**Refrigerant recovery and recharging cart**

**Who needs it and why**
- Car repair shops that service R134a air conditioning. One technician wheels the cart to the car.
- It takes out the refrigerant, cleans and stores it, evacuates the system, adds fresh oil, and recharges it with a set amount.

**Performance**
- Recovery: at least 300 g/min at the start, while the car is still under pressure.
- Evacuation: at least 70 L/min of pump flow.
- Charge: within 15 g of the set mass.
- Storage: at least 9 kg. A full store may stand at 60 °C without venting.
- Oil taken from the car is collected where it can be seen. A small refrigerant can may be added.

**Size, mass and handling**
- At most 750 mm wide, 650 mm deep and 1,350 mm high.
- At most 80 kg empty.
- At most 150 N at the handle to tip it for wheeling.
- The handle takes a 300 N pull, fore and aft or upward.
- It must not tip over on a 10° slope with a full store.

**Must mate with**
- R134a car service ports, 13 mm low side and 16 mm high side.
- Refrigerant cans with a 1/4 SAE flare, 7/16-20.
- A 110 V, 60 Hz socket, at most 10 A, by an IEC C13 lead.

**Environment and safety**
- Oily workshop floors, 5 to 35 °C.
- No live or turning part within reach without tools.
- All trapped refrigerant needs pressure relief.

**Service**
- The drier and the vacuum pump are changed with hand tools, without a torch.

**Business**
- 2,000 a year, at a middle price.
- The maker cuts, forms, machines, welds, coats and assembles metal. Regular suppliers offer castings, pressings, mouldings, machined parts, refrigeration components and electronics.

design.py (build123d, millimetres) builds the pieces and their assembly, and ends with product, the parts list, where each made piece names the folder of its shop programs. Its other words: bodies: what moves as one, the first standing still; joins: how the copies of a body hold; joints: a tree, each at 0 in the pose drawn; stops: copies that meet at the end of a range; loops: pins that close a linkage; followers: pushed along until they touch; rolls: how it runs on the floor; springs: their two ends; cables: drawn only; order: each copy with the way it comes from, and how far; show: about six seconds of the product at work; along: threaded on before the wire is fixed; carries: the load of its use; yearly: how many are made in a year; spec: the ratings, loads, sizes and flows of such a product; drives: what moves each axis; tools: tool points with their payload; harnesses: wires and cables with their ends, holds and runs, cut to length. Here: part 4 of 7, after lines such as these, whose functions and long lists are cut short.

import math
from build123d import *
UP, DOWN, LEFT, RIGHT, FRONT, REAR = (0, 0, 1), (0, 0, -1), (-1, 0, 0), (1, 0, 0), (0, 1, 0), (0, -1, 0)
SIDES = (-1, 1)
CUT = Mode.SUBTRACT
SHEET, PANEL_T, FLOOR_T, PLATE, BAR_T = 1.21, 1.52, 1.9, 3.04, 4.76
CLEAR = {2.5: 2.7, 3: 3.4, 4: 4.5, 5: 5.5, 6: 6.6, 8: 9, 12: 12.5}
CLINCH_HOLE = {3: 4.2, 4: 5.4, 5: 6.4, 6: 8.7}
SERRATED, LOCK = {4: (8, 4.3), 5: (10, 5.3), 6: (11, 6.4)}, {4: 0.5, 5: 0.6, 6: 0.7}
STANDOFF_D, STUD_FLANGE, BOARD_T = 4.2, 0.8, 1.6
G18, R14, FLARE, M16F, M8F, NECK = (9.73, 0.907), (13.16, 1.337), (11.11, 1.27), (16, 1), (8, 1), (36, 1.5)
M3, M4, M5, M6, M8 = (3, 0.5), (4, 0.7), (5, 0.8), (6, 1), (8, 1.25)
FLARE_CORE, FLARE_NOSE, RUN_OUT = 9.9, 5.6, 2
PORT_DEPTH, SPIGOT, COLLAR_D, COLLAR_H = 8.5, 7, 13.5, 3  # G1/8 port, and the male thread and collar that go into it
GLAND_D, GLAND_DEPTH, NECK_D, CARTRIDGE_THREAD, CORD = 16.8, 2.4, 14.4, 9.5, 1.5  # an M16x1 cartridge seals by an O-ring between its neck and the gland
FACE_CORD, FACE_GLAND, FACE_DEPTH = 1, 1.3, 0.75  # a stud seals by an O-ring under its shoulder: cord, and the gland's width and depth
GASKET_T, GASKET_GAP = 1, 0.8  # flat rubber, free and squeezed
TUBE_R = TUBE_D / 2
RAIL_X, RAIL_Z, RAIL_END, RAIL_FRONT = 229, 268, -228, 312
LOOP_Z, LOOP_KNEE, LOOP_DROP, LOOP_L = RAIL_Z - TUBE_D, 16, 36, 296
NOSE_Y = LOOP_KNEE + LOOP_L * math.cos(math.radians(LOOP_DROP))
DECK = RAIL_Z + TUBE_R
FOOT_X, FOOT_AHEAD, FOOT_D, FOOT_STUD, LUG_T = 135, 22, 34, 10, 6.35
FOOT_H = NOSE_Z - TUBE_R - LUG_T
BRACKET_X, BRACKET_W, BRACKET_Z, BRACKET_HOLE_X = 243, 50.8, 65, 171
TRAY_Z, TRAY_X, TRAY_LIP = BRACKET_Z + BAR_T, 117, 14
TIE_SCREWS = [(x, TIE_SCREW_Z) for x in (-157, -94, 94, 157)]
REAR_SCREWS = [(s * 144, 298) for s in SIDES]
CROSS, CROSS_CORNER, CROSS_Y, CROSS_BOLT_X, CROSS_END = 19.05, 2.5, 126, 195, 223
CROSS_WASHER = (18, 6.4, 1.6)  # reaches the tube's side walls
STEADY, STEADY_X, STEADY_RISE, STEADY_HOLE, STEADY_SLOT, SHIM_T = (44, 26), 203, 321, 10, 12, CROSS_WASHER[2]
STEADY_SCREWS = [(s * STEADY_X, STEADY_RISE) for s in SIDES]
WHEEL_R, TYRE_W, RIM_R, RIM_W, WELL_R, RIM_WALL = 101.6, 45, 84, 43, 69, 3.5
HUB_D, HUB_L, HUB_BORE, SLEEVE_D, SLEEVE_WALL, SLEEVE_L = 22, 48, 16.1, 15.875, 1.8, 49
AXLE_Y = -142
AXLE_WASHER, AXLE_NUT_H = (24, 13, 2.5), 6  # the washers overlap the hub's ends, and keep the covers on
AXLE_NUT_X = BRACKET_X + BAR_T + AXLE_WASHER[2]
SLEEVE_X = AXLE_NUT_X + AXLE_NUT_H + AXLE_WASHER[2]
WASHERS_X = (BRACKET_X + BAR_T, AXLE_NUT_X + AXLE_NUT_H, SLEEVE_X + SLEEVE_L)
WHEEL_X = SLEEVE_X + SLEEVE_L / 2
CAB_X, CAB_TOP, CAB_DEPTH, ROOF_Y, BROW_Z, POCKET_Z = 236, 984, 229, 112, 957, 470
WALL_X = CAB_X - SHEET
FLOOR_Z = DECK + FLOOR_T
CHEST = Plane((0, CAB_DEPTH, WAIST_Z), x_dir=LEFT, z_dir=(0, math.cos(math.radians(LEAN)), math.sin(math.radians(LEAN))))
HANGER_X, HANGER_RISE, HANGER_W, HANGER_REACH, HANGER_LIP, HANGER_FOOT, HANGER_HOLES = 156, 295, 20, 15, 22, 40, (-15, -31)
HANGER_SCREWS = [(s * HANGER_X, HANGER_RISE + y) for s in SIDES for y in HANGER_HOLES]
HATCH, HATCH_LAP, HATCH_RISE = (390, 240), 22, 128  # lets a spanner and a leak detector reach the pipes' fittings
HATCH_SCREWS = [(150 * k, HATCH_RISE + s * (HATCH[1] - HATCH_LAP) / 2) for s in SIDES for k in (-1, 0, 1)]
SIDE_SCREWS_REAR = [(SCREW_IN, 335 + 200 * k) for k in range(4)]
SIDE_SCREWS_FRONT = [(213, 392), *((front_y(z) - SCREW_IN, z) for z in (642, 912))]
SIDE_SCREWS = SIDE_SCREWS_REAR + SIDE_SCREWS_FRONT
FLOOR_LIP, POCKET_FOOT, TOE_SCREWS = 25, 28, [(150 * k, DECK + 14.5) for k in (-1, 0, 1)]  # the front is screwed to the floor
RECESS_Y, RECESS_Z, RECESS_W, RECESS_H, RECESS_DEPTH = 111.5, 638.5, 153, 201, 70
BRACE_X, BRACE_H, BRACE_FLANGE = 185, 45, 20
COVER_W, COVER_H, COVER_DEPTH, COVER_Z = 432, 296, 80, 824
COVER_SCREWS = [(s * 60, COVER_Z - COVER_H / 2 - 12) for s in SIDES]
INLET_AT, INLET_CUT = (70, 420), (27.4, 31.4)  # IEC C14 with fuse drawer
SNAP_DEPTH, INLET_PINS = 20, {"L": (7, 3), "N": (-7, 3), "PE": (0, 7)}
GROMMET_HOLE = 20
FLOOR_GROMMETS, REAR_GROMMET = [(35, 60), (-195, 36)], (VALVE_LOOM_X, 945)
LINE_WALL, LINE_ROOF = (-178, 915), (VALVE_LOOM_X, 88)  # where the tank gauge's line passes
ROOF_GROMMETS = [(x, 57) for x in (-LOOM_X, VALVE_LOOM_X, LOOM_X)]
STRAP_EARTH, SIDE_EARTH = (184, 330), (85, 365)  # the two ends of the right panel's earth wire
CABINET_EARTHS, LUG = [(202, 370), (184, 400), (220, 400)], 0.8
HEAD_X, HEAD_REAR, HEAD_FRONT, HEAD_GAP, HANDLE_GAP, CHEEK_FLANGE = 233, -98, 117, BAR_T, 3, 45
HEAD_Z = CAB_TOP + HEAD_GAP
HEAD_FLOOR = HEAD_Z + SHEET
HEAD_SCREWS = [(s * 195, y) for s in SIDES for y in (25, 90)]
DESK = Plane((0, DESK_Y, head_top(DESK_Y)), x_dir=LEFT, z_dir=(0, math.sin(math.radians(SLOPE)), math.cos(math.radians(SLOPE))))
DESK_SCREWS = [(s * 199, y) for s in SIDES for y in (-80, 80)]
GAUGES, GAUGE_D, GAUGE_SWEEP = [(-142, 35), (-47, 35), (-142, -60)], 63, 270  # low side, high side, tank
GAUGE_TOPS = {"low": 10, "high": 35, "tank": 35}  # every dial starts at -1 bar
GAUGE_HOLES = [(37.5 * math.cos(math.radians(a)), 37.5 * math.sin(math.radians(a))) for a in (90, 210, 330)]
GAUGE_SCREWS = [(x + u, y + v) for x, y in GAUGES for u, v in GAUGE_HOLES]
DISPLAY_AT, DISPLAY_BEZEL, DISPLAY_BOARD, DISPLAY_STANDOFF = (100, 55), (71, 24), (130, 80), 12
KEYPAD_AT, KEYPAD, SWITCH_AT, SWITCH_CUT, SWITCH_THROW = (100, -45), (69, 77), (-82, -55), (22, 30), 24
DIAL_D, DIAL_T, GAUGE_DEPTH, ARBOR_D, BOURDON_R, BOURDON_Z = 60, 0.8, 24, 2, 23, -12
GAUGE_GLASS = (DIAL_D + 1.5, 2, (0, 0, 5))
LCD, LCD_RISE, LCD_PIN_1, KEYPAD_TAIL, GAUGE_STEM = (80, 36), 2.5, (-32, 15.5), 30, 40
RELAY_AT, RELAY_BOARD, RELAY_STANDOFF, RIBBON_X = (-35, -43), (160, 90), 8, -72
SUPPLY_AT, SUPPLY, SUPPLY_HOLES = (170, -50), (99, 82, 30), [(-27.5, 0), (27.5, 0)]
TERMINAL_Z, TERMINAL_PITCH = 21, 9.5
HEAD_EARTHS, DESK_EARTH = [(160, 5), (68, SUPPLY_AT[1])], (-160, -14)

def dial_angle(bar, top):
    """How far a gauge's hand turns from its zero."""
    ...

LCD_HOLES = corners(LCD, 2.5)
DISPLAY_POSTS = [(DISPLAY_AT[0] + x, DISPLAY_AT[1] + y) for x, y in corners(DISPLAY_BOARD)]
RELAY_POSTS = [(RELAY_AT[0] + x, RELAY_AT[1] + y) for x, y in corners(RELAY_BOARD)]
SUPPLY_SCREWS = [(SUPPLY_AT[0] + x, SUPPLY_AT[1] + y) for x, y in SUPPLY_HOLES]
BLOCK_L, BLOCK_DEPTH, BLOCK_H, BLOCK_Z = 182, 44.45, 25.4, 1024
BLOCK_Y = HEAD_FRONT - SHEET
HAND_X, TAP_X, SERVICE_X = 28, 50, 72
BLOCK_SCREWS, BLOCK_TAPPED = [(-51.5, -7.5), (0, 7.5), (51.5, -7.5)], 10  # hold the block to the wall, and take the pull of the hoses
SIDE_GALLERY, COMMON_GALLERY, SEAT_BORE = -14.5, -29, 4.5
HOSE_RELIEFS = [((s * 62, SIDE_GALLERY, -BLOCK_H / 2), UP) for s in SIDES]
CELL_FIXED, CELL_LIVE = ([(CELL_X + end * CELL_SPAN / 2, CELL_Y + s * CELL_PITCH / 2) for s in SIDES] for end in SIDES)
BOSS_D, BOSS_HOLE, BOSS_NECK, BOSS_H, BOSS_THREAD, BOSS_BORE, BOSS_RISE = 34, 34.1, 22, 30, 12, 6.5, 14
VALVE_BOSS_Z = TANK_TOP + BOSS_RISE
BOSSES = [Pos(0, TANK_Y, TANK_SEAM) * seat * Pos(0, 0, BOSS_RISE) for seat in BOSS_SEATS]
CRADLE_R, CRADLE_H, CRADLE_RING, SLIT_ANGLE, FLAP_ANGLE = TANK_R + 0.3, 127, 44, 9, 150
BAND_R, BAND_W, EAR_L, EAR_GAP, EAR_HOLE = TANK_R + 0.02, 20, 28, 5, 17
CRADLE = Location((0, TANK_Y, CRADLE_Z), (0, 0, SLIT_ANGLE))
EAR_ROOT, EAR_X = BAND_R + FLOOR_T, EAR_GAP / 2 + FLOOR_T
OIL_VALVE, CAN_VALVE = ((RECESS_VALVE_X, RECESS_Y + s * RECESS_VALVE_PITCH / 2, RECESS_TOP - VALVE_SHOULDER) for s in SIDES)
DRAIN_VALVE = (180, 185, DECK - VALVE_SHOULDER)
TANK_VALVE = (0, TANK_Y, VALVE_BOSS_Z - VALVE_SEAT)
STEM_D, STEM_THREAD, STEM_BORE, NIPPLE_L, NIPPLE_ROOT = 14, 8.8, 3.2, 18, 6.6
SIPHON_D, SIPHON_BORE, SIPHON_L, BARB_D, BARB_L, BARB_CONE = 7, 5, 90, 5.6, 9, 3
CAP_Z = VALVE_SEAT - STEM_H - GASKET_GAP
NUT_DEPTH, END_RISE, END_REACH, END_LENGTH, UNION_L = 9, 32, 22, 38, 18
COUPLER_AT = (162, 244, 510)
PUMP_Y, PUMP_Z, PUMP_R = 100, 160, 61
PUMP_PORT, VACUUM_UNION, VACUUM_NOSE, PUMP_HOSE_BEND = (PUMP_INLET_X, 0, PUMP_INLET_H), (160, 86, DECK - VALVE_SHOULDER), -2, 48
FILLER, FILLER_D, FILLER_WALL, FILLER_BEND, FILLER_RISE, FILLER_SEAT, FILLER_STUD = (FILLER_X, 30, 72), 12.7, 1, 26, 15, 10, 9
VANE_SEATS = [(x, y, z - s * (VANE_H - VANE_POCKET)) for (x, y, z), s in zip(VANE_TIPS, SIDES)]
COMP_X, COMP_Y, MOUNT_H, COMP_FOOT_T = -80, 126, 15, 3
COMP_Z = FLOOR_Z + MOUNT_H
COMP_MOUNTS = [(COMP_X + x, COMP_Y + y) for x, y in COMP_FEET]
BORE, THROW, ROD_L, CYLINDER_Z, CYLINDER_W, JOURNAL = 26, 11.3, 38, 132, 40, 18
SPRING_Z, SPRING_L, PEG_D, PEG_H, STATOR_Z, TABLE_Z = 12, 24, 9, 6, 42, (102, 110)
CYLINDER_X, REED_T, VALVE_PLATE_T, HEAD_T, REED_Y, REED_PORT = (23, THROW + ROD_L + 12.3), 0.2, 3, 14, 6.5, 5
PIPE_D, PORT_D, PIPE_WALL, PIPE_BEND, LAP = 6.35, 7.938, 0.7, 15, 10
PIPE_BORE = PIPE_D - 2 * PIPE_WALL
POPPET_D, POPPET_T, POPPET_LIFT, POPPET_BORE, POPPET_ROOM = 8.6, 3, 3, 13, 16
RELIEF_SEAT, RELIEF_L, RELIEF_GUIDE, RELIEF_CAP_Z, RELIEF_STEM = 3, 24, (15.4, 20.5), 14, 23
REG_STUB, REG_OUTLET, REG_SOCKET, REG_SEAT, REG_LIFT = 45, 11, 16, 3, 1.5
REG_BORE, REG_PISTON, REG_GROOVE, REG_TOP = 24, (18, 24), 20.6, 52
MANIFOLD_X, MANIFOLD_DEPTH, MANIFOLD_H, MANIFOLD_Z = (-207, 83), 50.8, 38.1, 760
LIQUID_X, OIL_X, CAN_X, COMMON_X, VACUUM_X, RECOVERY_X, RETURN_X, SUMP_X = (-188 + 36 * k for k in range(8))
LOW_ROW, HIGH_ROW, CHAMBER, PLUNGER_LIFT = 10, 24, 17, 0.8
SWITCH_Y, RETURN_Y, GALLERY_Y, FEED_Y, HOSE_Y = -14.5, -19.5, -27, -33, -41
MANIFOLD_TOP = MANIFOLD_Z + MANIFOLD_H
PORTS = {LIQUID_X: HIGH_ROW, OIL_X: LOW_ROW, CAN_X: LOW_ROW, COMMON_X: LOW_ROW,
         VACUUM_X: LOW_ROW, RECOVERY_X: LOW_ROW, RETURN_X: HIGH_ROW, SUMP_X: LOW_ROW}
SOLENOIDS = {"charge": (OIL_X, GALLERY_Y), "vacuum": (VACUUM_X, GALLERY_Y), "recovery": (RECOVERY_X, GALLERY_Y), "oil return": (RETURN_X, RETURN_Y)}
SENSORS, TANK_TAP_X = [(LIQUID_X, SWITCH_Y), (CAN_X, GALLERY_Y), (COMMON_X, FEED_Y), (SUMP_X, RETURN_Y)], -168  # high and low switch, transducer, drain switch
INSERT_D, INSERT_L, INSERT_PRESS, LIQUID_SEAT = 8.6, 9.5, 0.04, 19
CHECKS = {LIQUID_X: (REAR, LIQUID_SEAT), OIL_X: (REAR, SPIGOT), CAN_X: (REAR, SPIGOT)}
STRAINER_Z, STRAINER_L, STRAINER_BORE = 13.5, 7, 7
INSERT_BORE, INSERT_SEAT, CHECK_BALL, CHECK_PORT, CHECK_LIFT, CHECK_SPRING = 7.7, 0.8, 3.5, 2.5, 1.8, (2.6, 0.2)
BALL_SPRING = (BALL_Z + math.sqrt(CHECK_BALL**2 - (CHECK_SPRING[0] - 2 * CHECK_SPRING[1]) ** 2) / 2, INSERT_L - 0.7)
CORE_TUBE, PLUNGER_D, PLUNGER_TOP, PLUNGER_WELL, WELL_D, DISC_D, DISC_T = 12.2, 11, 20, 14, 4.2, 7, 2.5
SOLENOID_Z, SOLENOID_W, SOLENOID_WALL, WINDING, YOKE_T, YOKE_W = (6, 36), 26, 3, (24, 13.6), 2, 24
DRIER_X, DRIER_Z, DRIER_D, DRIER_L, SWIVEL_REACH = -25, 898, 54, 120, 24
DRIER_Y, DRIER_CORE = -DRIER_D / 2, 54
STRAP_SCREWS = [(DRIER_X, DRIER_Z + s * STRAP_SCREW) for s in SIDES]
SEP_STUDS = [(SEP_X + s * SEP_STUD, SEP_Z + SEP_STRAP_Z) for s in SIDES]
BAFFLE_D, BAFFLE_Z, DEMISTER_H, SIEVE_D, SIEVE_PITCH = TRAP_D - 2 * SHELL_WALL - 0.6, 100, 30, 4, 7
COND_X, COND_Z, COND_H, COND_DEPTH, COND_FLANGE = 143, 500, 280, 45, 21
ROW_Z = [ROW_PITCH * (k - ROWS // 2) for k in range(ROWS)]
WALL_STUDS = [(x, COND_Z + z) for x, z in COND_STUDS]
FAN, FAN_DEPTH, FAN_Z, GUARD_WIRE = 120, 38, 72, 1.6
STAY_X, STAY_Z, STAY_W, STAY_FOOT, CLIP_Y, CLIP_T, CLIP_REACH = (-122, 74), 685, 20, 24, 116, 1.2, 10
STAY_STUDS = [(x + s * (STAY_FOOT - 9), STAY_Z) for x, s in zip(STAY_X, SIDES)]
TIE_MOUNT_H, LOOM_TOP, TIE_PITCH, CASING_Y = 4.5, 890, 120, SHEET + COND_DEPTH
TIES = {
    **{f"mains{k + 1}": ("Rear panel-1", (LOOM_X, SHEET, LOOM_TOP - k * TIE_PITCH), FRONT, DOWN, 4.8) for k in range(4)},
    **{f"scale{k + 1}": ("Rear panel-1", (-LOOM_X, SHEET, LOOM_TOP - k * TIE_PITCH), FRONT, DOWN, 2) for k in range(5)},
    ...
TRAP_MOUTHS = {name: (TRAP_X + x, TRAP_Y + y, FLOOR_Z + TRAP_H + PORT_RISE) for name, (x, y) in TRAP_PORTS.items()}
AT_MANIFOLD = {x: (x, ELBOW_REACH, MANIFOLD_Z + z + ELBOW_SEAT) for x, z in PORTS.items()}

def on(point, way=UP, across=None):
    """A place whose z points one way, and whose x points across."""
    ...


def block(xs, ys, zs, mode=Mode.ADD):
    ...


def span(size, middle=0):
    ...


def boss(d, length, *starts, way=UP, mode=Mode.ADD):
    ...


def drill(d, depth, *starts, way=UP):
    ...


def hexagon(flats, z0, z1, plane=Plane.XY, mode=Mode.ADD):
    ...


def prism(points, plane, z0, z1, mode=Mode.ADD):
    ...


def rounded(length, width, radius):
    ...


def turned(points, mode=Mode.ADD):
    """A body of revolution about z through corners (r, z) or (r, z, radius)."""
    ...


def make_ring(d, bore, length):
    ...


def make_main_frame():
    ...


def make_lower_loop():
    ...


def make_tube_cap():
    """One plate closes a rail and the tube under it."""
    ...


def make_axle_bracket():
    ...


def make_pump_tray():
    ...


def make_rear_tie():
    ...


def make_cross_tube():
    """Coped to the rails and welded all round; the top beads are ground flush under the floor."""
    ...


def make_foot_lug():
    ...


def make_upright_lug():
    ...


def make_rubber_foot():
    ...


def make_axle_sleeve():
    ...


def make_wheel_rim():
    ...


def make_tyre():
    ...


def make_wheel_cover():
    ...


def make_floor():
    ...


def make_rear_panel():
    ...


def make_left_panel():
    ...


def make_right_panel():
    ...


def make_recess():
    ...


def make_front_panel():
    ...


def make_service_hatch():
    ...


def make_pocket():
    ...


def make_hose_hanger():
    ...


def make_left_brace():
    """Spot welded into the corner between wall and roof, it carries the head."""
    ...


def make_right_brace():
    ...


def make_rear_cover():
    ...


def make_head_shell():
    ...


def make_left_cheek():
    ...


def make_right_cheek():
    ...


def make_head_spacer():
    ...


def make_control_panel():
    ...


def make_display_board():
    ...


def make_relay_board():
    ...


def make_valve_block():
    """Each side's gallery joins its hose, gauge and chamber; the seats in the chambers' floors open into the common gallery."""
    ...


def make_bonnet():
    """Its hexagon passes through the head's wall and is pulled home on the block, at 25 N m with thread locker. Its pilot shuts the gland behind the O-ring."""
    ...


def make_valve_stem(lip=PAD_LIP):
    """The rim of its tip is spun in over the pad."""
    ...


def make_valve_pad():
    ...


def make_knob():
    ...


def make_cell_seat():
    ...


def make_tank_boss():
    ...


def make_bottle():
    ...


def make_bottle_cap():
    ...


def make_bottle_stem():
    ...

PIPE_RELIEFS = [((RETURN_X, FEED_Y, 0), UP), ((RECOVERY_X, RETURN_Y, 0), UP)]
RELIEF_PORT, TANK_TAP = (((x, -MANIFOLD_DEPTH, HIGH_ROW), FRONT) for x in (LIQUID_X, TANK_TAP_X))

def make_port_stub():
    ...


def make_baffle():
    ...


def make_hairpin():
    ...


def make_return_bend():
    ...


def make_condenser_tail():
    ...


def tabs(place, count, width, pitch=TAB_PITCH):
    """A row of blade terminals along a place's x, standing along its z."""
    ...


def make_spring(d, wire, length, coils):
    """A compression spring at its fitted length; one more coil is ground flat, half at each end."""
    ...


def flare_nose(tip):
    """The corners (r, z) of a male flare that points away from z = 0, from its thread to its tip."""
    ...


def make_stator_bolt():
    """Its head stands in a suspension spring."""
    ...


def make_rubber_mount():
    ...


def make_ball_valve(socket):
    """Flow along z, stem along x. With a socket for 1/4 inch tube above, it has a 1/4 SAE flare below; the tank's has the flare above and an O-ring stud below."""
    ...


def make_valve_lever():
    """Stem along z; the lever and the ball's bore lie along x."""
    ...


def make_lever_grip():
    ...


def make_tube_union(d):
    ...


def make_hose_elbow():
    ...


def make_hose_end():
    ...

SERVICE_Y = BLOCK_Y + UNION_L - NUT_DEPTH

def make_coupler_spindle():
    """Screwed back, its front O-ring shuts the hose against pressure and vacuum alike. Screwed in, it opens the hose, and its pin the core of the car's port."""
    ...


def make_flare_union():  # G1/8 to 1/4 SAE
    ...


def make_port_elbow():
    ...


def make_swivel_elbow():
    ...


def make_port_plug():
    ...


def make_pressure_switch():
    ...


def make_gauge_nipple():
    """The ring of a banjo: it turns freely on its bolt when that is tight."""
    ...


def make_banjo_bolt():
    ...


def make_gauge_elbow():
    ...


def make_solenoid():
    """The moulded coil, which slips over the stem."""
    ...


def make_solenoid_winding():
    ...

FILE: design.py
def make_solenoid_stem():
    """The non-magnetic tube that guides the plunger, shut by the fixed core; its nut holds the coil."""
    low, high = SOLENOID_Z
    with BuildPart() as stem:
        turned([(0, 0), (NECK_D / 2, 0), (NECK_D / 2, -GLAND_DEPTH), (M16F[0] / 2, -GLAND_DEPTH), (M16F[0] / 2, -8), (0, -8)])
        hexagon(19, 0, low)
        boss(CORE_TUBE, high)
        hexagon(16, high, high + 5)
        drill(PLUNGER_D + 0.1, high, (0, 0, PLUNGER_TOP + PLUNGER_LIFT), way=DOWN)
    return stem.part


def make_plunger():
    r, tip = PLUNGER_D / 2, 0.2 - CHAMBER
    with BuildPart() as plunger:
        turned([(0, tip), (r - 0.8, tip), (r, tip + 2), (r, PLUNGER_TOP), (0, PLUNGER_TOP)])
        drill(DISC_D, DISC_T, (0, 0, -CHAMBER))
        drill(WELL_D, PLUNGER_WELL, (0, 0, PLUNGER_TOP), way=DOWN)
    return plunger.part


def make_plunger_disc():
    with BuildPart() as disc:
        boss(DISC_D, DISC_T, (0, 0, -CHAMBER))
    return disc.part


def make_check_insert():
    """Flow along z: the seat, three ribs that guide the ball, and a spider that carries its spring."""
    with BuildPart() as cage:
        boss(INSERT_D + INSERT_PRESS, INSERT_L)
        drill(INSERT_BORE, INSERT_L, (0, 0, INSERT_SEAT))
        drill(CHECK_PORT, INSERT_SEAT)
        with PolarLocations(CHECK_BALL / 2 + 0.05, 3):
            Box((INSERT_BORE - CHECK_BALL) / 2, 0.6, INSERT_L, align=(Align.MIN, Align.CENTER, Align.MIN))
        boss(CHECK_BALL + 0.2, INSERT_L - BALL_SPRING[1], (0, 0, INSERT_L), way=DOWN)
    return cage.part


def make_check_ball():
    with BuildPart() as ball:
        Sphere(CHECK_BALL / 2)
    return ball.part


def make_strainer():
    """Once the transducer is unscrewed, it is pulled out by its bail."""
    top = MANIFOLD_H - SPIGOT - STRAINER_Z - 1
    with BuildPart() as strainer:
        boss(INSERT_D + INSERT_PRESS, STRAINER_L)
        block(span(1.5), span(INSERT_D - 0.4), (0, top))
        drill(STRAINER_BORE, top - 1)
    return strainer.part


def make_filter_drier():
    r, end = DRIER_D / 2, DRIER_L / 2
    shoulder = end - 19
    outside = [(r, shoulder, 14), (FLARE[0] / 2, shoulder), *flare_nose(end), (0, end)]
    inside = [(r - SHEET, shoulder - SHEET, 14 - SHEET), (0, shoulder - SHEET)]
    with BuildPart() as drier:
        for half, mode in ((outside, Mode.ADD), (inside, CUT)):
            turned(half + [(u, -z, *rest) for u, z, *rest in half[::-1]], mode)
        for s in SIDES:
            hexagon(16, *span(8, s * (shoulder + 4)))
        drill(PIPE_BORE, DRIER_L, (0, 0, -end))
    return drier.part


def make_drier_core():
    """A moulded block of molecular sieve, which takes up water and acid."""
    with BuildPart() as core:
        Cylinder(DRIER_D / 2 - SHEET, DRIER_CORE)
        with PolarLocations(DRIER_D / 4, 6):
            Hole(SIEVE_D / 2)
    return core.part


def make_regulator_body():
    """Liquid enters by the stub on the -x side and expands through the seat; the outlet's pressure lies under the piston."""
    r, floor = REG_BORE / 2, REG_PISTON[0]
    with BuildPart() as body:
        turned([(0, -7), (9, -7, 1), (9, floor - 3), (r + 2, floor - 3, 1), (r + 2, REG_TOP + 2, 2), (0, REG_TOP + 2)])
        boss(PIPE_D, REG_STUB, way=LEFT)
        boss(10, REG_SOCKET + 4, (0, 0, REG_OUTLET), way=RIGHT)
        hexagon(12, REG_SOCKET + 4, REG_SOCKET + 14, Plane.YZ.shift_origin((0, 0, REG_OUTLET)))
        turned([(0, -4), (5, -4), (5, REG_SEAT), (2.5, REG_SEAT), (2.5, 6), (5, 6), (5, floor - 1), (r - 1.5, floor - 1), (r - 1.5, floor), (r, floor),
                (r, REG_TOP), (0, REG_TOP)], CUT)
        drill(2, REG_TOP + 2)  # vents the spring's room
        drill(4.5, REG_STUB, way=LEFT)
        drill(4.5, REG_SOCKET, (0, 0, REG_OUTLET), way=RIGHT)
        drill(PIPE_D, 14, (REG_SOCKET, 0, REG_OUTLET), way=RIGHT)
    return body.part


def make_regulator_piston():
    """As the suction pressure lifts it against its spring, the head on its pin closes the seat."""
    low, high = REG_PISTON
    with BuildPart() as piston:
        boss(6, 2, (0, 0, REG_SEAT - REG_LIFT), way=DOWN)
        boss(1.5, low)
        boss(REG_GROOVE, high - low, (0, 0, low))
        boss(REG_BORE - 0.1, 1.7, (0, 0, low), (0, 0, high - 1.7))
    return piston.part


def make_gauge_case():
    stem, r, bore = G18[0] / 2, GAUGE_D / 2, DIAL_D / 2
    with BuildPart() as case:
        turned([(0, -GAUGE_STEM), (stem, -GAUGE_STEM), (stem, -GAUGE_DEPTH), (r, -GAUGE_DEPTH, 2), (r, 0),
                (42.5, 0), (42.5, 2), (33, 2), (32, 8), (bore, 8), (bore, 1 - GAUGE_DEPTH), (0, 1 - GAUGE_DEPTH)])
        drill(*GAUGE_GLASS)  # the bezel is rolled over the window
        drill(CLEAR[3], 2, *((x, y, 0) for x, y in GAUGE_HOLES))
        drill(3, GAUGE_STEM, way=DOWN)
    return case.part


def make_gauge_movement():
    """Pressure unbends the Bourdon tube; a link from its tip swings the sector that turns the hand. All in one piece"""
    floor = 1 - GAUGE_DEPTH
    with BuildPart() as movement:
        block((-5, BOURDON_R + 4), (-6, 4), (floor, floor + 6))
        block(span(8, BOURDON_R), (-6, 4), (floor, BOURDON_Z + 6))
        boss(7, -floor - DIAL_T, (0, 0, floor))
        prism([(0, -2), (-5, -5), (5, -13), (-4, 1 - BOURDON_R), (-2, 1 - BOURDON_R), (7.5, -13), (6, -1)], Plane.XY, BOURDON_Z, BOURDON_Z + 1)
        for wall, angle, mode in ((0, GAUGE_SWEEP, Mode.ADD), (0.3, GAUGE_SWEEP - 5, CUT)):
            with BuildSketch(Plane.XZ) as section:
                with Locations((BOURDON_R, BOURDON_Z)):
                    SlotOverall(8 - 2 * wall, 3 - 2 * wall, rotation=90)
            revolve(section.sketch, Axis.Z, angle, mode=mode)
        drill(3, 4.5, (0, 0, floor))
        drill(1.5, BOURDON_R, (0, 0, floor + 3), way=RIGHT)
        drill(2, BOURDON_Z - floor - 2, (BOURDON_R, 0, floor + 2))
        drill(ARBOR_D + 0.06, 8, way=DOWN)
    return movement.part


def make_gauge_dial(top, step):
    """From -1 bar to its top: a long tick at each step from zero on, and four short ones between."""
    with BuildPart() as dial:
        boss(DIAL_D, DIAL_T, way=DOWN)
        drill(ARBOR_D + 0.5, DIAL_T, way=DOWN)
        for length, bars, count in ((3, top + 1, 5 * (top + 1) // step), (6, top, top // step)):
            with PolarLocations(DIAL_D / 2 - 1.5 - length / 2, count + 1, 90 - GAUGE_SWEEP / 2, dial_angle(bars, top), endpoint=True):
                Box(length, 0.6, 0.6, mode=CUT)
    return dial.part


def make_gauge_window():
    with BuildPart() as window:
        boss(*GAUGE_GLASS)
    return window.part


def make_gauge_hand():
    with BuildPart() as hand:
        prism([(-8, -1.5), (25, -0.3), (25, 0.3), (-8, 1.5)], Plane.XY, 2, 2.6)
        boss(5, 3, (0, 0, 0.05))
        boss(ARBOR_D, 9, (0, 0, -7.95))
    return hand.part


def snap_body(cut, depth, t):
    """A body that snaps into a cut-out in sheet t thick: bezel above z = 0, barbs behind the sheet."""
    x, y = cut[0] / 2 - 0.1, cut[1] / 2 - 0.1
    block((-x, x), (-y, y), (-depth, 0))
    prism(rounded(cut[0] + 3, cut[1] + 3, 1.5), Plane.XY, 0, 2)
    prism([(-y - 0.6, -t), (-y, -t - 6), (y, -t - 6), (y + 0.6, -t)], Plane.YZ, -4, 4)


def make_switch_body():
    with BuildPart() as body:
        snap_body(SWITCH_CUT, SNAP_DEPTH, PANEL_T)
        block(span(18), span(26), (-8, 2), CUT)
        drill(3.06, 20, (-10, 0, 0), way=RIGHT)
        for s in SIDES:
            tabs(Pos(0, s * SWITCH_CUT[1] / 4, -SNAP_DEPTH), 2, 6.3)
    return body.part


def make_switch_rocker():
    with BuildPart() as rocker:
        prism([(-10.5, -3), (10.5, -3), (11.5, 8), (0, 4.5), (-11.5, 3)], Plane.YZ, *span(17.8))
        boss(3, 19.8, (-9.9, 0, 0), way=RIGHT)
    return rocker.part


def make_mains_inlet():  # IEC C14
    with BuildPart() as inlet:
        snap_body(INLET_CUT, SNAP_DEPTH, SHEET)
        prism([(-12, -3), (12, -3), (12, 8.5), (7.5, 13), (-7.5, 13), (-12, 8.5)], Plane.XY, -15, 2, CUT)
        block(span(22), (-14, -6), (2, 3))  # fuse drawer
        for x, y in INLET_PINS.values():
            block(span(2, x), span(4, y), (-15, -2))
            tabs(on((x, y, -SNAP_DEPTH), DOWN, RIGHT), 1, 4.8)
    return inlet.part


def make_display():
    with BuildPart() as display:
        block((LCD_PIN_1[0] - 1.27, LCD_PIN_1[0] + 15.5 * 2.54), span(2.5, LCD_PIN_1[1]), (0, LCD_RISE))  # header, 16 pins at 2.54
        block(*map(span, LCD), (LCD_RISE, LCD_RISE + BOARD_T))
        block(*map(span, DISPLAY_BEZEL), (LCD_RISE + BOARD_T, DISPLAY_STANDOFF))
        drill(CLEAR[2.5], BOARD_T, *((x, y, LCD_RISE) for x, y in LCD_HOLES))
    return display.part


def make_keypad():
    with BuildPart() as keypad:
        prism(rounded(*KEYPAD, 3), Plane.XY, 0, 0.8)
        with BuildSketch():
            with GridLocations(16, 17, 4, 4):
                RectangleRounded(12, 12, 2)
        extrude(amount=1.3)
    return keypad.part


def make_power_supply():
    length, width, height = SUPPLY
    with BuildPart() as supply:
        block(span(length), span(width), (0, height))
        block((-length / 2, 14 - length / 2), span(width), (16, height), CUT)
        block((-length / 2, 12 - length / 2), span(5 * TERMINAL_PITCH), (16, height - 2))  # terminals: L, N, earth, minus, plus
        for y in (k * TERMINAL_PITCH for k in range(-2, 3)):
            drill(4, 8, (-length / 2, y, TERMINAL_Z), way=RIGHT)
            drill(6, 3, (6 - length / 2, y, height - 2), way=DOWN)
        drill(M3[0], 6, *((x, y, 0) for x, y in SUPPLY_HOLES))
    return supply.part


def make_o_ring(bore, cord=CORD):
    with BuildPart() as seal:
        Torus((bore + cord) / 2, cord / 2)
    return seal.part


def make_gasket(d, bore):
    """Squeezed between z = 0 and the face above it."""
    with BuildPart() as gasket:
        with Locations((0, 0, GASKET_GAP / 2)):
            Cylinder(d / 2, GASKET_T)
            Cylinder(bore / 2, GASKET_T, mode=CUT)
    return gasket.part


def make_hose_gasket():
    """Its seat lies on the cone of a flare whose nose is at z = 0."""
    r, skirt, squeeze = FLARE_CORE / 2 - 0.2, 1, 0.25
    seat = FLARE_NOSE / 2 - squeeze * math.sqrt(2)
    with BuildPart() as gasket:
        turned([(2, GASKET_GAP), (r, GASKET_GAP), (r, -skirt), (seat + skirt, -skirt), (seat + squeeze, -squeeze), (2, -squeeze)])
    return gasket.part


def make_pipe_clip():
    """The pipe lies along z, and the foot on the -y side."""
    r = PIPE_D / 2 + CLIP_T
    with BuildPart() as clip:
        boss(2 * r, 10, (0, 0, -5))
        block((-CLIP_REACH - 5, 0), (-r, 2 * CLIP_T - r), span(10))
        drill(PIPE_D, 10, (0, 0, -5))
        drill(CLEAR[4], r, (-CLIP_REACH, 0, 0), way=REAR)
    return clip.part


def make_tie_mount():
    """The loom runs along x; the tie passes under the bridge."""
    with BuildPart() as mount:
        prism(rounded(19, 19, 2), Plane.XY, 0, 1.5)
        block(span(9), span(6), (0, TIE_MOUNT_H))
        block(span(4.5), span(6), (1.5, TIE_MOUNT_H - 1.2), CUT)
    return mount.part


def make_grommet(grip, bore=13):
    r = GROMMET_HOLE / 2
    with BuildPart() as grommet:
        turned([(bore / 2, -2), (r - 0.5, -2), (r + 1, 0), (r, 0), (r, grip), (r + 1, grip), (r - 0.5, grip + 2), (bore / 2, grip + 2)])
    return grommet.part


# ---------------------------------------------------------------- Fasteners

FLATS = {2.5: 5, 4: 7, 5: 8, 6: 10, 8: 13, 12: 18}
NUT_H = {2.5: 2, 4: 3.2, 5: 4.7, 6: 5.2, 8: 6.8}


def chamfered_hexagon(flats, height):
    r, edge = flats / 2, flats / 16
    hexagon(flats, 0, height)
    turned([(0, 0), (r - 0.05, 0), (1.16 * r, edge), (1.16 * r, height - edge), (r - 0.05, height), (0, height)], Mode.INTERSECT)


def make_pan_screw(d, length):
    head, height = {2.5: (5, 2.1), 3: (5.6, 2.4), 4: (8, 3.1), 5: (9.5, 3.7), 6: (12, 4.6)}[d]
    with BuildPart() as screw:
        turned([(0, -length), (d / 2, -length), (d / 2, 0), (head / 2, 0), (head / 2, height, 0.55 * height), (0, height)])
        with Locations((0, 0, height)), PolarLocations(0, 2, 0, 180):  # cross recess
            Box(head / 2, d / 5, height, mode=CUT)
    return screw.part


def make_bolt(d, length):
    with BuildPart() as bolt:
        chamfered_hexagon(FLATS[d], {6: 4, 12: 7.5}[d])
        boss(d, length, way=DOWN)
    return bolt.part


def make_nut(d, height):
    with BuildPart() as nut:
        chamfered_hexagon(FLATS[d], height)
        drill(d, height)
    return nut.part


def make_lock_nut(d):
    r, top = FLATS[d] / 2, NUT_H[d] + 0.3 * d
    with BuildPart() as nut:
        chamfered_hexagon(FLATS[d], NUT_H[d])
        turned([(0, NUT_H[d]), (0.94 * r, NUT_H[d]), (0.8 * r, top), (0, top)])
        drill(d, top)
    return nut.part


def make_cap_nut():
    with BuildPart() as nut:
        chamfered_hexagon(FLATS[12], 9.6)
        turned([(0, 9.6), (8.55, 9.6), (8.55, 24, 8.3), (0, 24)])
        drill(12, 14.4)
    return nut.part


def make_clinch_nut(d):
    shank, (body, height) = CLINCH_HOLE[d], {3: (6.3, 1.5), 4: (7.9, 2), 5: (8.7, 2), 6: (11, 4)}[d]
    with BuildPart() as nut:
        turned([(d / 2, -0.9), (shank / 2, -0.9), (shank / 2, 0), (body / 2, 0), (body / 2, height), (d / 2, height)])
    return nut.part


def make_stud(d, length):
    with BuildPart() as stud:
        boss(d, length)
    return stud.part


def make_weld_stud(d, length):
    with BuildPart() as stud:
        boss(d + 1.5, STUD_FLANGE)  # ISO 13918 PT
        boss(d, length)
    return stud.part


# ---------------------------------------------------------------- Places

# Each ball valve: its centre, the way of its stem, the way of its lever as drawn, and the lever's range
BALL_VALVES = {"tank valve": (TANK_VALVE, REAR, DOWN, [-90, 0]), "oil valve": (OIL_VALVE, LEFT, FRONT, [0, 90]),
               "can valve": (CAN_VALVE, LEFT, FRONT, [0, 90]), "drain valve": (DRAIN_VALVE, FRONT, RIGHT, [0, 90])}
PANEL_VALVES = list(BALL_VALVES.values())[1:]
BULKHEADS = {OIL_VALVE: SHEET, CAN_VALVE: SHEET, DRAIN_VALVE: FLOOR_T, VACUUM_UNION: FLOOR_T}
LEVERS = [on(at, stem, lever) for at, stem, lever, _ in BALL_VALVES.values()]
BOTTLES = [Pos(OIL_VALVE), Pos(DRAIN_VALVE)]
AXLES = [on((0, AXLE_Y, WHEEL_R), (s, 0, 0), FRONT) for s in SIDES]
PUMP = Pos(0, PUMP_Y, PUMP_Z)
COMPRESSOR = Pos(COMP_X, COMP_Y, COMP_Z)
VALVE_PLATE = COMPRESSOR * on((CYLINDER_X[1] + REED_T, 0, CYLINDER_Z), RIGHT, FRONT)
PUMP_AXIS = PUMP * on((0, 0, 0), RIGHT, FRONT)
MANIFOLD = Pos(0, 0, MANIFOLD_Z)
VALVE_BLOCK = Pos(0, BLOCK_Y, BLOCK_Z)
HAND_VALVES = [on((-s * HAND_X, BLOCK_Y, BLOCK_Z), FRONT, RIGHT) for s in SIDES]  # low side, high side
PANEL = DESK.offset(PANEL_T).location
FAN_SEAT = on((0, SHEET + COND_DEPTH, COND_Z + FAN_Z), FRONT, RIGHT)
REGULATOR = on(AT_MANIFOLD[RECOVERY_X], FRONT, UP) * Pos(REG_STUB, 0, 0)
FILLER_START = PUMP * Pos(FILLER) * Pos(0, FILLER_SEAT, FILLER_RISE)
STEADIES = [CHEST.location * on((x, y, 0), UP, (x, 0, 0)) for x, y in STEADY_SCREWS]
EARS = CRADLE * on((0, -EAR_ROOT, CRADLE_H + BAND_W / 2), RIGHT, REAR)
LCD_SEAT = PANEL * Pos(*DISPLAY_AT, -DISPLAY_STANDOFF)
INLET = on((CAB_X, *INLET_AT), RIGHT, FRONT)
LOW_GAUGE, *HIGH_GAUGES = (PANEL * Pos(at) for at in GAUGES)
LOW_ZERO, HIGH_ZERO = (Rot(Z=90 + GAUGE_SWEEP / 2 + dial_angle(-1, GAUGE_TOPS[side])) for side in ("low", "high"))
GAUGE_NIPPLES = [*(VALVE_BLOCK * on((-s * TAP_X, SIDE_GALLERY, BLOCK_H / 2), UP, LEFT) for s in SIDES), MANIFOLD * on(TANK_TAP[0], REAR, RIGHT)]
GAUGE_ELBOWS = [PANEL * on((x, y, SPIGOT - GAUGE_STEM), DOWN, across) for (x, y), across in zip(GAUGES, (FRONT, FRONT, RIGHT))]
# Each earth stud's x is the way in which its lug points
EARTH_STUDS = [*(on((x, SHEET, z), FRONT, UP) for x, z in CABINET_EARTHS), *(Pos(x, y, HEAD_FLOOR) for x, y in HEAD_EARTHS),
               DESK.location * on((*DESK_EARTH, 0), DOWN, LEFT), on((STRAP_EARTH[0], SHEET, STRAP_EARTH[1]), FRONT, UP), on((WALL_X, *SIDE_EARTH), LEFT, REAR)]
MOUNT_SEATS = [on((x, y, z), way) for z, way in ((COMP_Z + COMP_FOOT_T, UP), (DECK, DOWN)) for x, y in COMP_MOUNTS]
WALL_SEATS = [on((x, SHEET + t, z), FRONT) for studs, t in ((WALL_STUDS, SHEET), (SEP_STUDS, BAR_T)) for x, z in studs]
SOLENOID_SEATS, SENSOR_SEATS = ([Pos(x, y, MANIFOLD_TOP) for x, y in places] for places in (SOLENOIDS.values(), SENSORS))
CHECK_INSERTS = [MANIFOLD * on((x, -depth - INSERT_L / 2, PORTS[x]), way, UP) * Pos(0, 0, -INSERT_L / 2) for x, (way, depth) in CHECKS.items()]
COUPLERS = [on((-s * COUPLER_AT[0], *COUPLER_AT[1:]), (s, 0, 0), UP) for s in SIDES]  # low side, high side
TRAP_CHECK = Pos(TRAP_MOUTHS["outlet"])
# Line reliefs: tank hose, hand valves' pipe, regulator's inlet, and the two service hoses
LINE_SEATS = [MANIFOLD * on(RELIEF_PORT[0], REAR), *(MANIFOLD * on(at, DOWN) for at, _ in PIPE_RELIEFS), *(VALVE_BLOCK * on(at, DOWN) for at, _ in HOSE_RELIEFS)]
RELIEF_POPPET, TRAP_POPPET, *LINE_POPPETS = (seat * Pos(0, 0, RELIEF_SEAT) for seat in (BOSSES[1], TRAP_CHECK, *LINE_SEATS))
SERVICE_ELBOWS = [on((-s * SERVICE_X, SERVICE_Y, BLOCK_Z), FRONT, DOWN) for s in SIDES]
TANK_HOSE_END = MANIFOLD * on((LIQUID_X, HOSE_Y, NUT_DEPTH - UNION_L), DOWN)
DIP_TOP, SIPHON_TOP = VALVE_BOSS_Z - BOSS_THREAD - RUN_OUT, CAP_Z - NIPPLE_L


def between(row):
    return (ROW_Z[row] + ROW_Z[row + 1]) / 2


def out_of(port, rise=0):
    start, way = port
    return on(Vector(start) - Vector(way) * rise, -Vector(way))


if __name__ == "__main__":
    tube_cap, foot_lug, rubber_foot = make_tube_cap(), make_foot_lug(), make_rubber_foot()
    rim, tyre, wheel_cover, axle_sleeve = make_wheel_rim(), make_tyre(), make_wheel_cover(), make_axle_sleeve()
    bottle, bottle_cap, bottle_stem, siphon = make_bottle(), make_bottle_cap(), make_bottle_stem(), make_ring(SIPHON_D, SIPHON_BORE, SIPHON_L)
    bonnet, valve_stem, valve_pad, knob = make_bonnet(), make_valve_stem(), make_valve_pad(), make_knob()
    tank_boss, head_spacer, port_stub = make_tank_boss(), make_head_spacer(), make_port_stub()
    hairpin, return_bend, tail = make_hairpin(), make_return_bend(), make_condenser_tail()
    panel_valve, lever, grip = make_ball_valve(socket=True), make_valve_lever(), make_lever_grip()
    solenoid, plunger, elbow, plug, union = make_solenoid(), make_plunger(), make_port_elbow(), make_port_plug(), make_flare_union()
    hose_elbow, swivel, mount, insert = make_hose_elbow(), make_swivel_elbow(), make_rubber_mount(), make_check_insert()
    gauge, gauge_window, gauge_hand, gauge_movement = make_gauge_case(), make_gauge_window(), make_gauge_hand(), make_gauge_movement()
    compound_dial, gauge_dial = make_gauge_dial(GAUGE_TOPS["low"], 1), make_gauge_dial(GAUGE_TOPS["high"], 5)
    hose_end, spindle, banjo_bolt, tube_union = make_hose_end(), make_coupler_spindle(), make_banjo_bolt(), make_tube_union(PORT_D)
    solenoid_stem, solenoid_winding, flare_gasket = make_solenoid_stem(), make_solenoid_winding(), make_hose_gasket()
    plunger_spring = make_spring(4, 0.45, PLUNGER_WELL + PLUNGER_LIFT, 12)  # 19.3 free: 3 N, twice what the open air lifts the vacuum valve with
    regulator_spring = make_spring(18, 2, REG_TOP - REG_PISTON[1], 4)  # 37 free: the seat is wide open at 1.7 bar and shut at 2
    check_spring = make_spring(*CHECK_SPRING, BALL_SPRING[1] - BALL_SPRING[0], 8)  # 6.5 free: opens at 0.3 bar
    poppet_spring = make_spring(7, 0.5, POPPET_ROOM - POPPET_T, 6)  # 16 free: 1 N, opens at 0.3 bar
    relief_spring = make_spring(7, 1.3, POPPET_ROOM - POPPET_T, 5)  # 15.2 free: opens at 30 bar

    line_spring = make_spring(7, 1.3, POPPET_ROOM - POPPET_T, 5)  # 15.6 free: opens at 35 bar
    suspension = make_spring(12.6, 1.8, SPRING_L, 6)  # 25 free: four carry the 5 kg of motor and cylinder
    vane_spring = make_spring(4, 0.5, math.dist(*VANE_SEATS), 14)  # 30 free: 4 N
    tie_mount, pressure_switch, hose_hanger, baffle = make_tie_mount(), make_pressure_switch(), make_hose_hanger(), make_baffle()
    port_seal, gauge_nipple, gauge_elbow = make_o_ring(10, FACE_CORD), make_gauge_nipple(), make_gauge_elbow()
    nut = {d: make_nut(d, height) for d, height in NUT_H.items()}
    clinch = {d: make_clinch_nut(d) for d in CLINCH_HOLE}
    serrated = {d: make_ring(*size, LOCK[d]) for d, size in SERRATED.items()}
    panel_screw, cover_screw, small_screw = make_pan_screw(6, 10), make_pan_screw(5, 8), make_pan_screw(3, 6)
    module_screw, clip_screw, cylinder_screw, fan_screw = make_pan_screw(2.5, 10), make_pan_screw(4, 8), make_pan_screw(4, 25), make_pan_screw(4, 45)
    pump_bolt, head_bolt, stator_bolt = make_bolt(6, 12), make_bolt(6, 16), make_stator_bolt()

    assembly = Compound(children=[
        Location((0, 0, RAIL_Z)) * make_main_frame(),  # Main frame-1
        Location((0, 0, LOOP_Z)) * make_lower_loop(),  # Lower loop-1
        *[on((s * RAIL_X, RAIL_END, RAIL_Z - TUBE_R), REAR, UP) * tube_cap for s in SIDES],  # Tube cap
        Location((0, AXLE_Y, BRACKET_Z)) * make_axle_bracket(),  # Axle bracket-1
        Location((0, PUMP_Y, TRAY_Z)) * make_pump_tray(),  # Pump tray-1
        Location((0, SHEET, 0)) * make_rear_tie(),  # Rear tie-1
        Location((0, CROSS_Y, DECK - CROSS / 2)) * make_cross_tube(),  # Cross tube-1
        Location((CELL_FIXED[0][0], AXLE_Y, TRAY_Z)) * make_cell_seat(),  # Cell seat-1
        *[Pos(s * FOOT_X, NOSE_Y, FOOT_H) * foot_lug for s in SIDES],  # Foot lug
        *[place * Pos(0, 0, SHIM_T) * make_upright_lug() for place in STEADIES],  # Upright lug
        *[Pos(s * FOOT_X, NOSE_Y + FOOT_AHEAD, 0) * rubber_foot for s in SIDES],  # Rubber foot
        *[axle * on((0, 0, BRACKET_X), DOWN) * make_bolt(12, 80) for axle in AXLES],  # Axle bolt
        *[axle * Pos(0, 0, AXLE_NUT_X) * make_nut(12, AXLE_NUT_H) for axle in AXLES],  # Axle nut
        *[axle * Pos(0, 0, SLEEVE_X) * axle_sleeve for axle in AXLES],  # Axle sleeve
        *[axle * Pos(0, 0, WHEEL_X) * rim for axle in AXLES],  # Wheel rim
        *[axle * Pos(0, 0, WHEEL_X) * tyre for axle in AXLES],  # Tyre
        *[axle * on((0, 0, WHEEL_X), way) * wheel_cover for axle in AXLES for way in (UP, DOWN)],  # Wheel cover
        *[axle * Pos(0, 0, x) * make_ring(*AXLE_WASHER) for x in WASHERS_X for axle in AXLES],  # Axle washer
        *[axle * Pos(0, 0, SLEEVE_X + SLEEVE_L + AXLE_WASHER[2]) * make_cap_nut() for axle in AXLES],  # Cap nut

        Location((0, 0, DECK)) * make_floor(),  # Floor-1
        *[on((x, SHEET + PLATE + FLOOR_T, z), FRONT) * clinch[6] for x, z in TIE_SCREWS],  # Floor clinch nut
        *[on((x, CAB_DEPTH - SHEET - FLOOR_T, z), REAR) * clinch[6] for x, z in TOE_SCREWS],  # Floor clinch nut
        *[on((x, SHEET, z), REAR) * serrated[6] for x, z in TIE_SCREWS],  # Tie washer
        *[on((x, SHEET - LOCK[6], z), REAR) * panel_screw for x, z in TIE_SCREWS],  # Tie screw
        *[Pos(s * CROSS_BOLT_X, CROSS_Y, FLOOR_Z) * make_bolt(6, 35) for s in SIDES],  # Floor bolt
        *[on((s * CROSS_BOLT_X, CROSS_Y, DECK - CROSS), DOWN) * make_ring(*CROSS_WASHER) for s in SIDES],  # Floor washer
        *[on((s * CROSS_BOLT_X, CROSS_Y, DECK - CROSS - CROSS_WASHER[2]), DOWN) * make_lock_nut(6) for s in SIDES],  # Floor nut
        Location() * make_rear_panel(),  # Rear panel-1
        Location((-BRACE_X, SHEET, CAB_TOP - SHEET)) * make_left_brace(),  # Left brace-1
        Location((BRACE_X, SHEET, CAB_TOP - SHEET)) * make_right_brace(),  # Right brace-1
        *[on((s * (WALL_X - SHEET), y, z), (-s, 0, 0)) * clinch[6] for s in SIDES for y, z in SIDE_SCREWS_REAR],  # Rear clinch nut
        *[on((x, SHEET, z), FRONT) * clinch[5] for x, z in COVER_SCREWS + STRAP_SCREWS],  # Cover clinch nut
        *[on((x, SHEET, z), FRONT) * make_weld_stud(5, 12) for x, z in WALL_STUDS + STAY_STUDS],  # Wall stud
        *[on((x, 0, z), FRONT) * make_stud(5, 15) for x, z in SEP_STUDS],  # Separator stud
        *[on((x, SHEET + PLATE, z), FRONT) * clinch[6] for x, z in REAR_SCREWS],  # Tie clinch nut
        *[on((x, 0, z), REAR) * serrated[6] for x, z in REAR_SCREWS],  # Rear washer
        *[on((x, -LOCK[6], z), REAR) * panel_screw for x, z in REAR_SCREWS],  # Rear screw
        Location((-CAB_X, 0, 0)) * make_left_panel(),  # Left panel-1
        Location((WALL_X, 0, 0)) * make_right_panel(),  # Right panel-1
        *[on((s * CAB_X, y, z), (s, 0, 0)) * serrated[6] for s in SIDES for y, z in SIDE_SCREWS],  # Side washer
        *[on((s * (CAB_X + LOCK[6]), y, z), (s, 0, 0)) * panel_screw for s in SIDES for y, z in SIDE_SCREWS],  # Side screw
        on((RECESS_DEPTH - WALL_X, RECESS_Y, RECESS_Z), LEFT, REAR) * make_recess(),  # Recess-1
        Location() * make_front_panel(),  # Front panel-1
        *[on((s * (WALL_X - SHEET), y, z), (-s, 0, 0)) * clinch[6] for s in SIDES for y, z in SIDE_SCREWS_FRONT],  # Front clinch nut
        Location((0, CAB_DEPTH, DECK)) * make_pocket(),  # Pocket-1
        *[on((x, CAB_DEPTH + SHEET, z), FRONT) * serrated[6] for x, z in TOE_SCREWS],  # Toe washer
        *[on((x, CAB_DEPTH + SHEET + LOCK[6], z), FRONT) * panel_screw for x, z in TOE_SCREWS],  # Toe screw
        *[CHEST.location * on((x, y, -SHEET), DOWN) * clinch[5] for x, y in HANGER_SCREWS],  # Hanger clinch nut
        CHEST.location * Pos(0, HATCH_RISE) * make_service_hatch(),  # Service hatch-1
        *[CHEST.location * on((x, y, -SHEET), DOWN) * clinch[5] for x, y in HATCH_SCREWS],  # Hatch clinch nut
        *[CHEST.location * Pos(x, y, SHEET) * serrated[5] for x, y in HATCH_SCREWS],  # Hatch washer
        *[CHEST.location * Pos(x, y, SHEET + LOCK[5]) * cover_screw for x, y in HATCH_SCREWS],  # Hatch screw
        *[place * on((0, 0, -SHEET), DOWN) * clinch[6] for place in STEADIES],  # Lug clinch nut
        *[place * make_ring(*CROSS_WASHER) for place in STEADIES],  # Lug shim
        *[place * Pos(0, 0, SHIM_T + PLATE) * serrated[6] for place in STEADIES],  # Lug washer
        *[place * Pos(0, 0, SHIM_T + PLATE + LOCK[6]) * make_pan_screw(6, 12) for place in STEADIES],  # Lug screw
        *[CHEST.location * Pos(s * HANGER_X, HANGER_RISE) * hose_hanger for s in SIDES],  # Hose hanger
        *[CHEST.location * Pos(x, y, FLOOR_T) * cover_screw for x, y in HANGER_SCREWS],  # Hanger screw
        on((0, -COVER_DEPTH, COVER_Z), FRONT, LEFT) * make_rear_cover(),  # Rear cover-1
        *[on((x, -SHEET, z), REAR) * serrated[5] for x, z in COVER_SCREWS],  # Cover washer
        *[on((x, -SHEET - LOCK[5], z), REAR) * cover_screw for x, z in COVER_SCREWS],  # Cover screw
        INLET * make_mains_inlet(),  # Mains inlet-1
        *[Pos(x, y, DECK) * make_grommet(FLOOR_T, 8) for x, y in FLOOR_GROMMETS],  # Floor grommet
        *[on((x, 0, z), FRONT) * make_grommet(SHEET, 11) for x, z in (REAR_GROMMET, LINE_WALL)],  # Rear grommet
        *[Pos(x, y, CAB_TOP - SHEET) * make_grommet(HEAD_GAP + 2 * SHEET) for x, y in ROOF_GROMMETS],  # Roof grommet
        *[place * make_weld_stud(4, 12) for place in EARTH_STUDS],  # Earth stud
        *[place * Pos(0, 0, STUD_FLANGE + LUG) * serrated[4] for place in EARTH_STUDS],  # Earth washer
        *[place * Pos(0, 0, STUD_FLANGE + LUG + LOCK[4]) * nut[4] for place in EARTH_STUDS],  # Earth nut
        *[on(at, facing, along) * tie_mount for _, at, facing, along, _ in TIES.values()],  # Tie mount

        Location((0, 0, HEAD_Z)) * make_head_shell(),  # Head shell-1
        Location((0, 0, HEAD_Z)) * make_left_cheek(),  # Left cheek-1
        Location((0, 0, HEAD_Z)) * make_right_cheek(),  # Right cheek-1
        *[Pos(x, y, CAB_TOP) * head_spacer for x, y in HEAD_SCREWS],  # Head spacer
        *[Pos(x, y, HEAD_FLOOR) * clinch[6] for x, y in HEAD_SCREWS],  # Head clinch nut
        *[on((x, y, CAB_TOP - SHEET), DOWN) * head_bolt for x, y in HEAD_SCREWS],  # Head bolt
        DESK.location * make_control_panel(),  # Control panel-1
        *[DESK.location * on((x, y, -SHEET), DOWN) * clinch[5] for x, y in DESK_SCREWS],  # Cheek clinch nut
        *[PANEL * Pos(at) * cover_screw for at in DESK_SCREWS],  # Panel screw
        LOW_GAUGE * gauge,  # Compound gauge case-1
        LOW_GAUGE * gauge_movement,  # Compound gauge movement-1
        LOW_GAUGE * compound_dial,  # Compound gauge dial-1
        LOW_GAUGE * gauge_window,  # Compound gauge window-1
        LOW_GAUGE * LOW_ZERO * gauge_hand,  # Compound gauge hand-1
        *[place * gauge for place in HIGH_GAUGES],  # Gauge case
        *[place * gauge_movement for place in HIGH_GAUGES],  # Gauge movement
        *[place * gauge_dial for place in HIGH_GAUGES],  # Gauge dial
        *[place * gauge_window for place in HIGH_GAUGES],  # Gauge window
        *[place * HIGH_ZERO * gauge_hand for place in HIGH_GAUGES],  # Gauge hand
        *[DESK.location * on((x, y, 0), DOWN) * clinch[3] for x, y in GAUGE_SCREWS],  # Gauge clinch nut
        *[PANEL * Pos(x, y, 2) * small_screw for x, y in GAUGE_SCREWS],  # Gauge screw
        *[PANEL * on((x, y, 0), DOWN) * make_ring(STANDOFF_D, 3, DISPLAY_STANDOFF) for x, y in DISPLAY_POSTS],  # Display standoff
        LCD_SEAT * on((0, 0, 0), DOWN, RIGHT) * make_display_board(),  # Display board-1
        LCD_SEAT * make_display(),  # Display-1
        *[LCD_SEAT * Pos(at) * make_ring(5, CLEAR[2.5], LCD_RISE) for at in LCD_HOLES],  # Module spacer
        *[LCD_SEAT * Pos(x, y, LCD_RISE + BOARD_T) * module_screw for x, y in LCD_HOLES],  # Module screw
        *[LCD_SEAT * on((x, y, -BOARD_T), DOWN) * nut[2.5] for x, y in LCD_HOLES],  # Module nut
        *[PANEL * on((x, y, -DISPLAY_STANDOFF - BOARD_T), DOWN) * small_screw for x, y in DISPLAY_POSTS],  # Display screw
        PANEL * Pos(KEYPAD_AT) * make_keypad(),  # Keypad-1
        PANEL * Pos(SWITCH_AT) * make_switch_body(),  # Switch body-1
        PANEL * Pos(SWITCH_AT) * make_switch_rocker(),  # Switch rocker-1
        *[Pos(x, y, HEAD_Z) * make_ring(STANDOFF_D, 3, RELAY_STANDOFF) for x, y in RELAY_POSTS],  # Relay standoff
        Location((*RELAY_AT, HEAD_Z + RELAY_STANDOFF)) * make_relay_board(),  # Relay board-1
        *[Pos(x, y, HEAD_Z + RELAY_STANDOFF + BOARD_T) * small_screw for x, y in RELAY_POSTS],  # Relay screw
        Location((*SUPPLY_AT, HEAD_FLOOR)) * make_power_supply(),  # Power supply-1
        *[on((x, y, HEAD_Z), DOWN) * small_screw for x, y in SUPPLY_SCREWS],  # Supply screw

        VALVE_BLOCK * make_valve_block(),  # Valve block-1
        *[VALVE_BLOCK * on((x, SHEET, z), FRONT) * serrated[5] for x, z in BLOCK_SCREWS],  # Block washer
        *[VALVE_BLOCK * on((x, SHEET + LOCK[5], z), FRONT) * make_pan_screw(5, 10) for x, z in BLOCK_SCREWS],  # Block screw
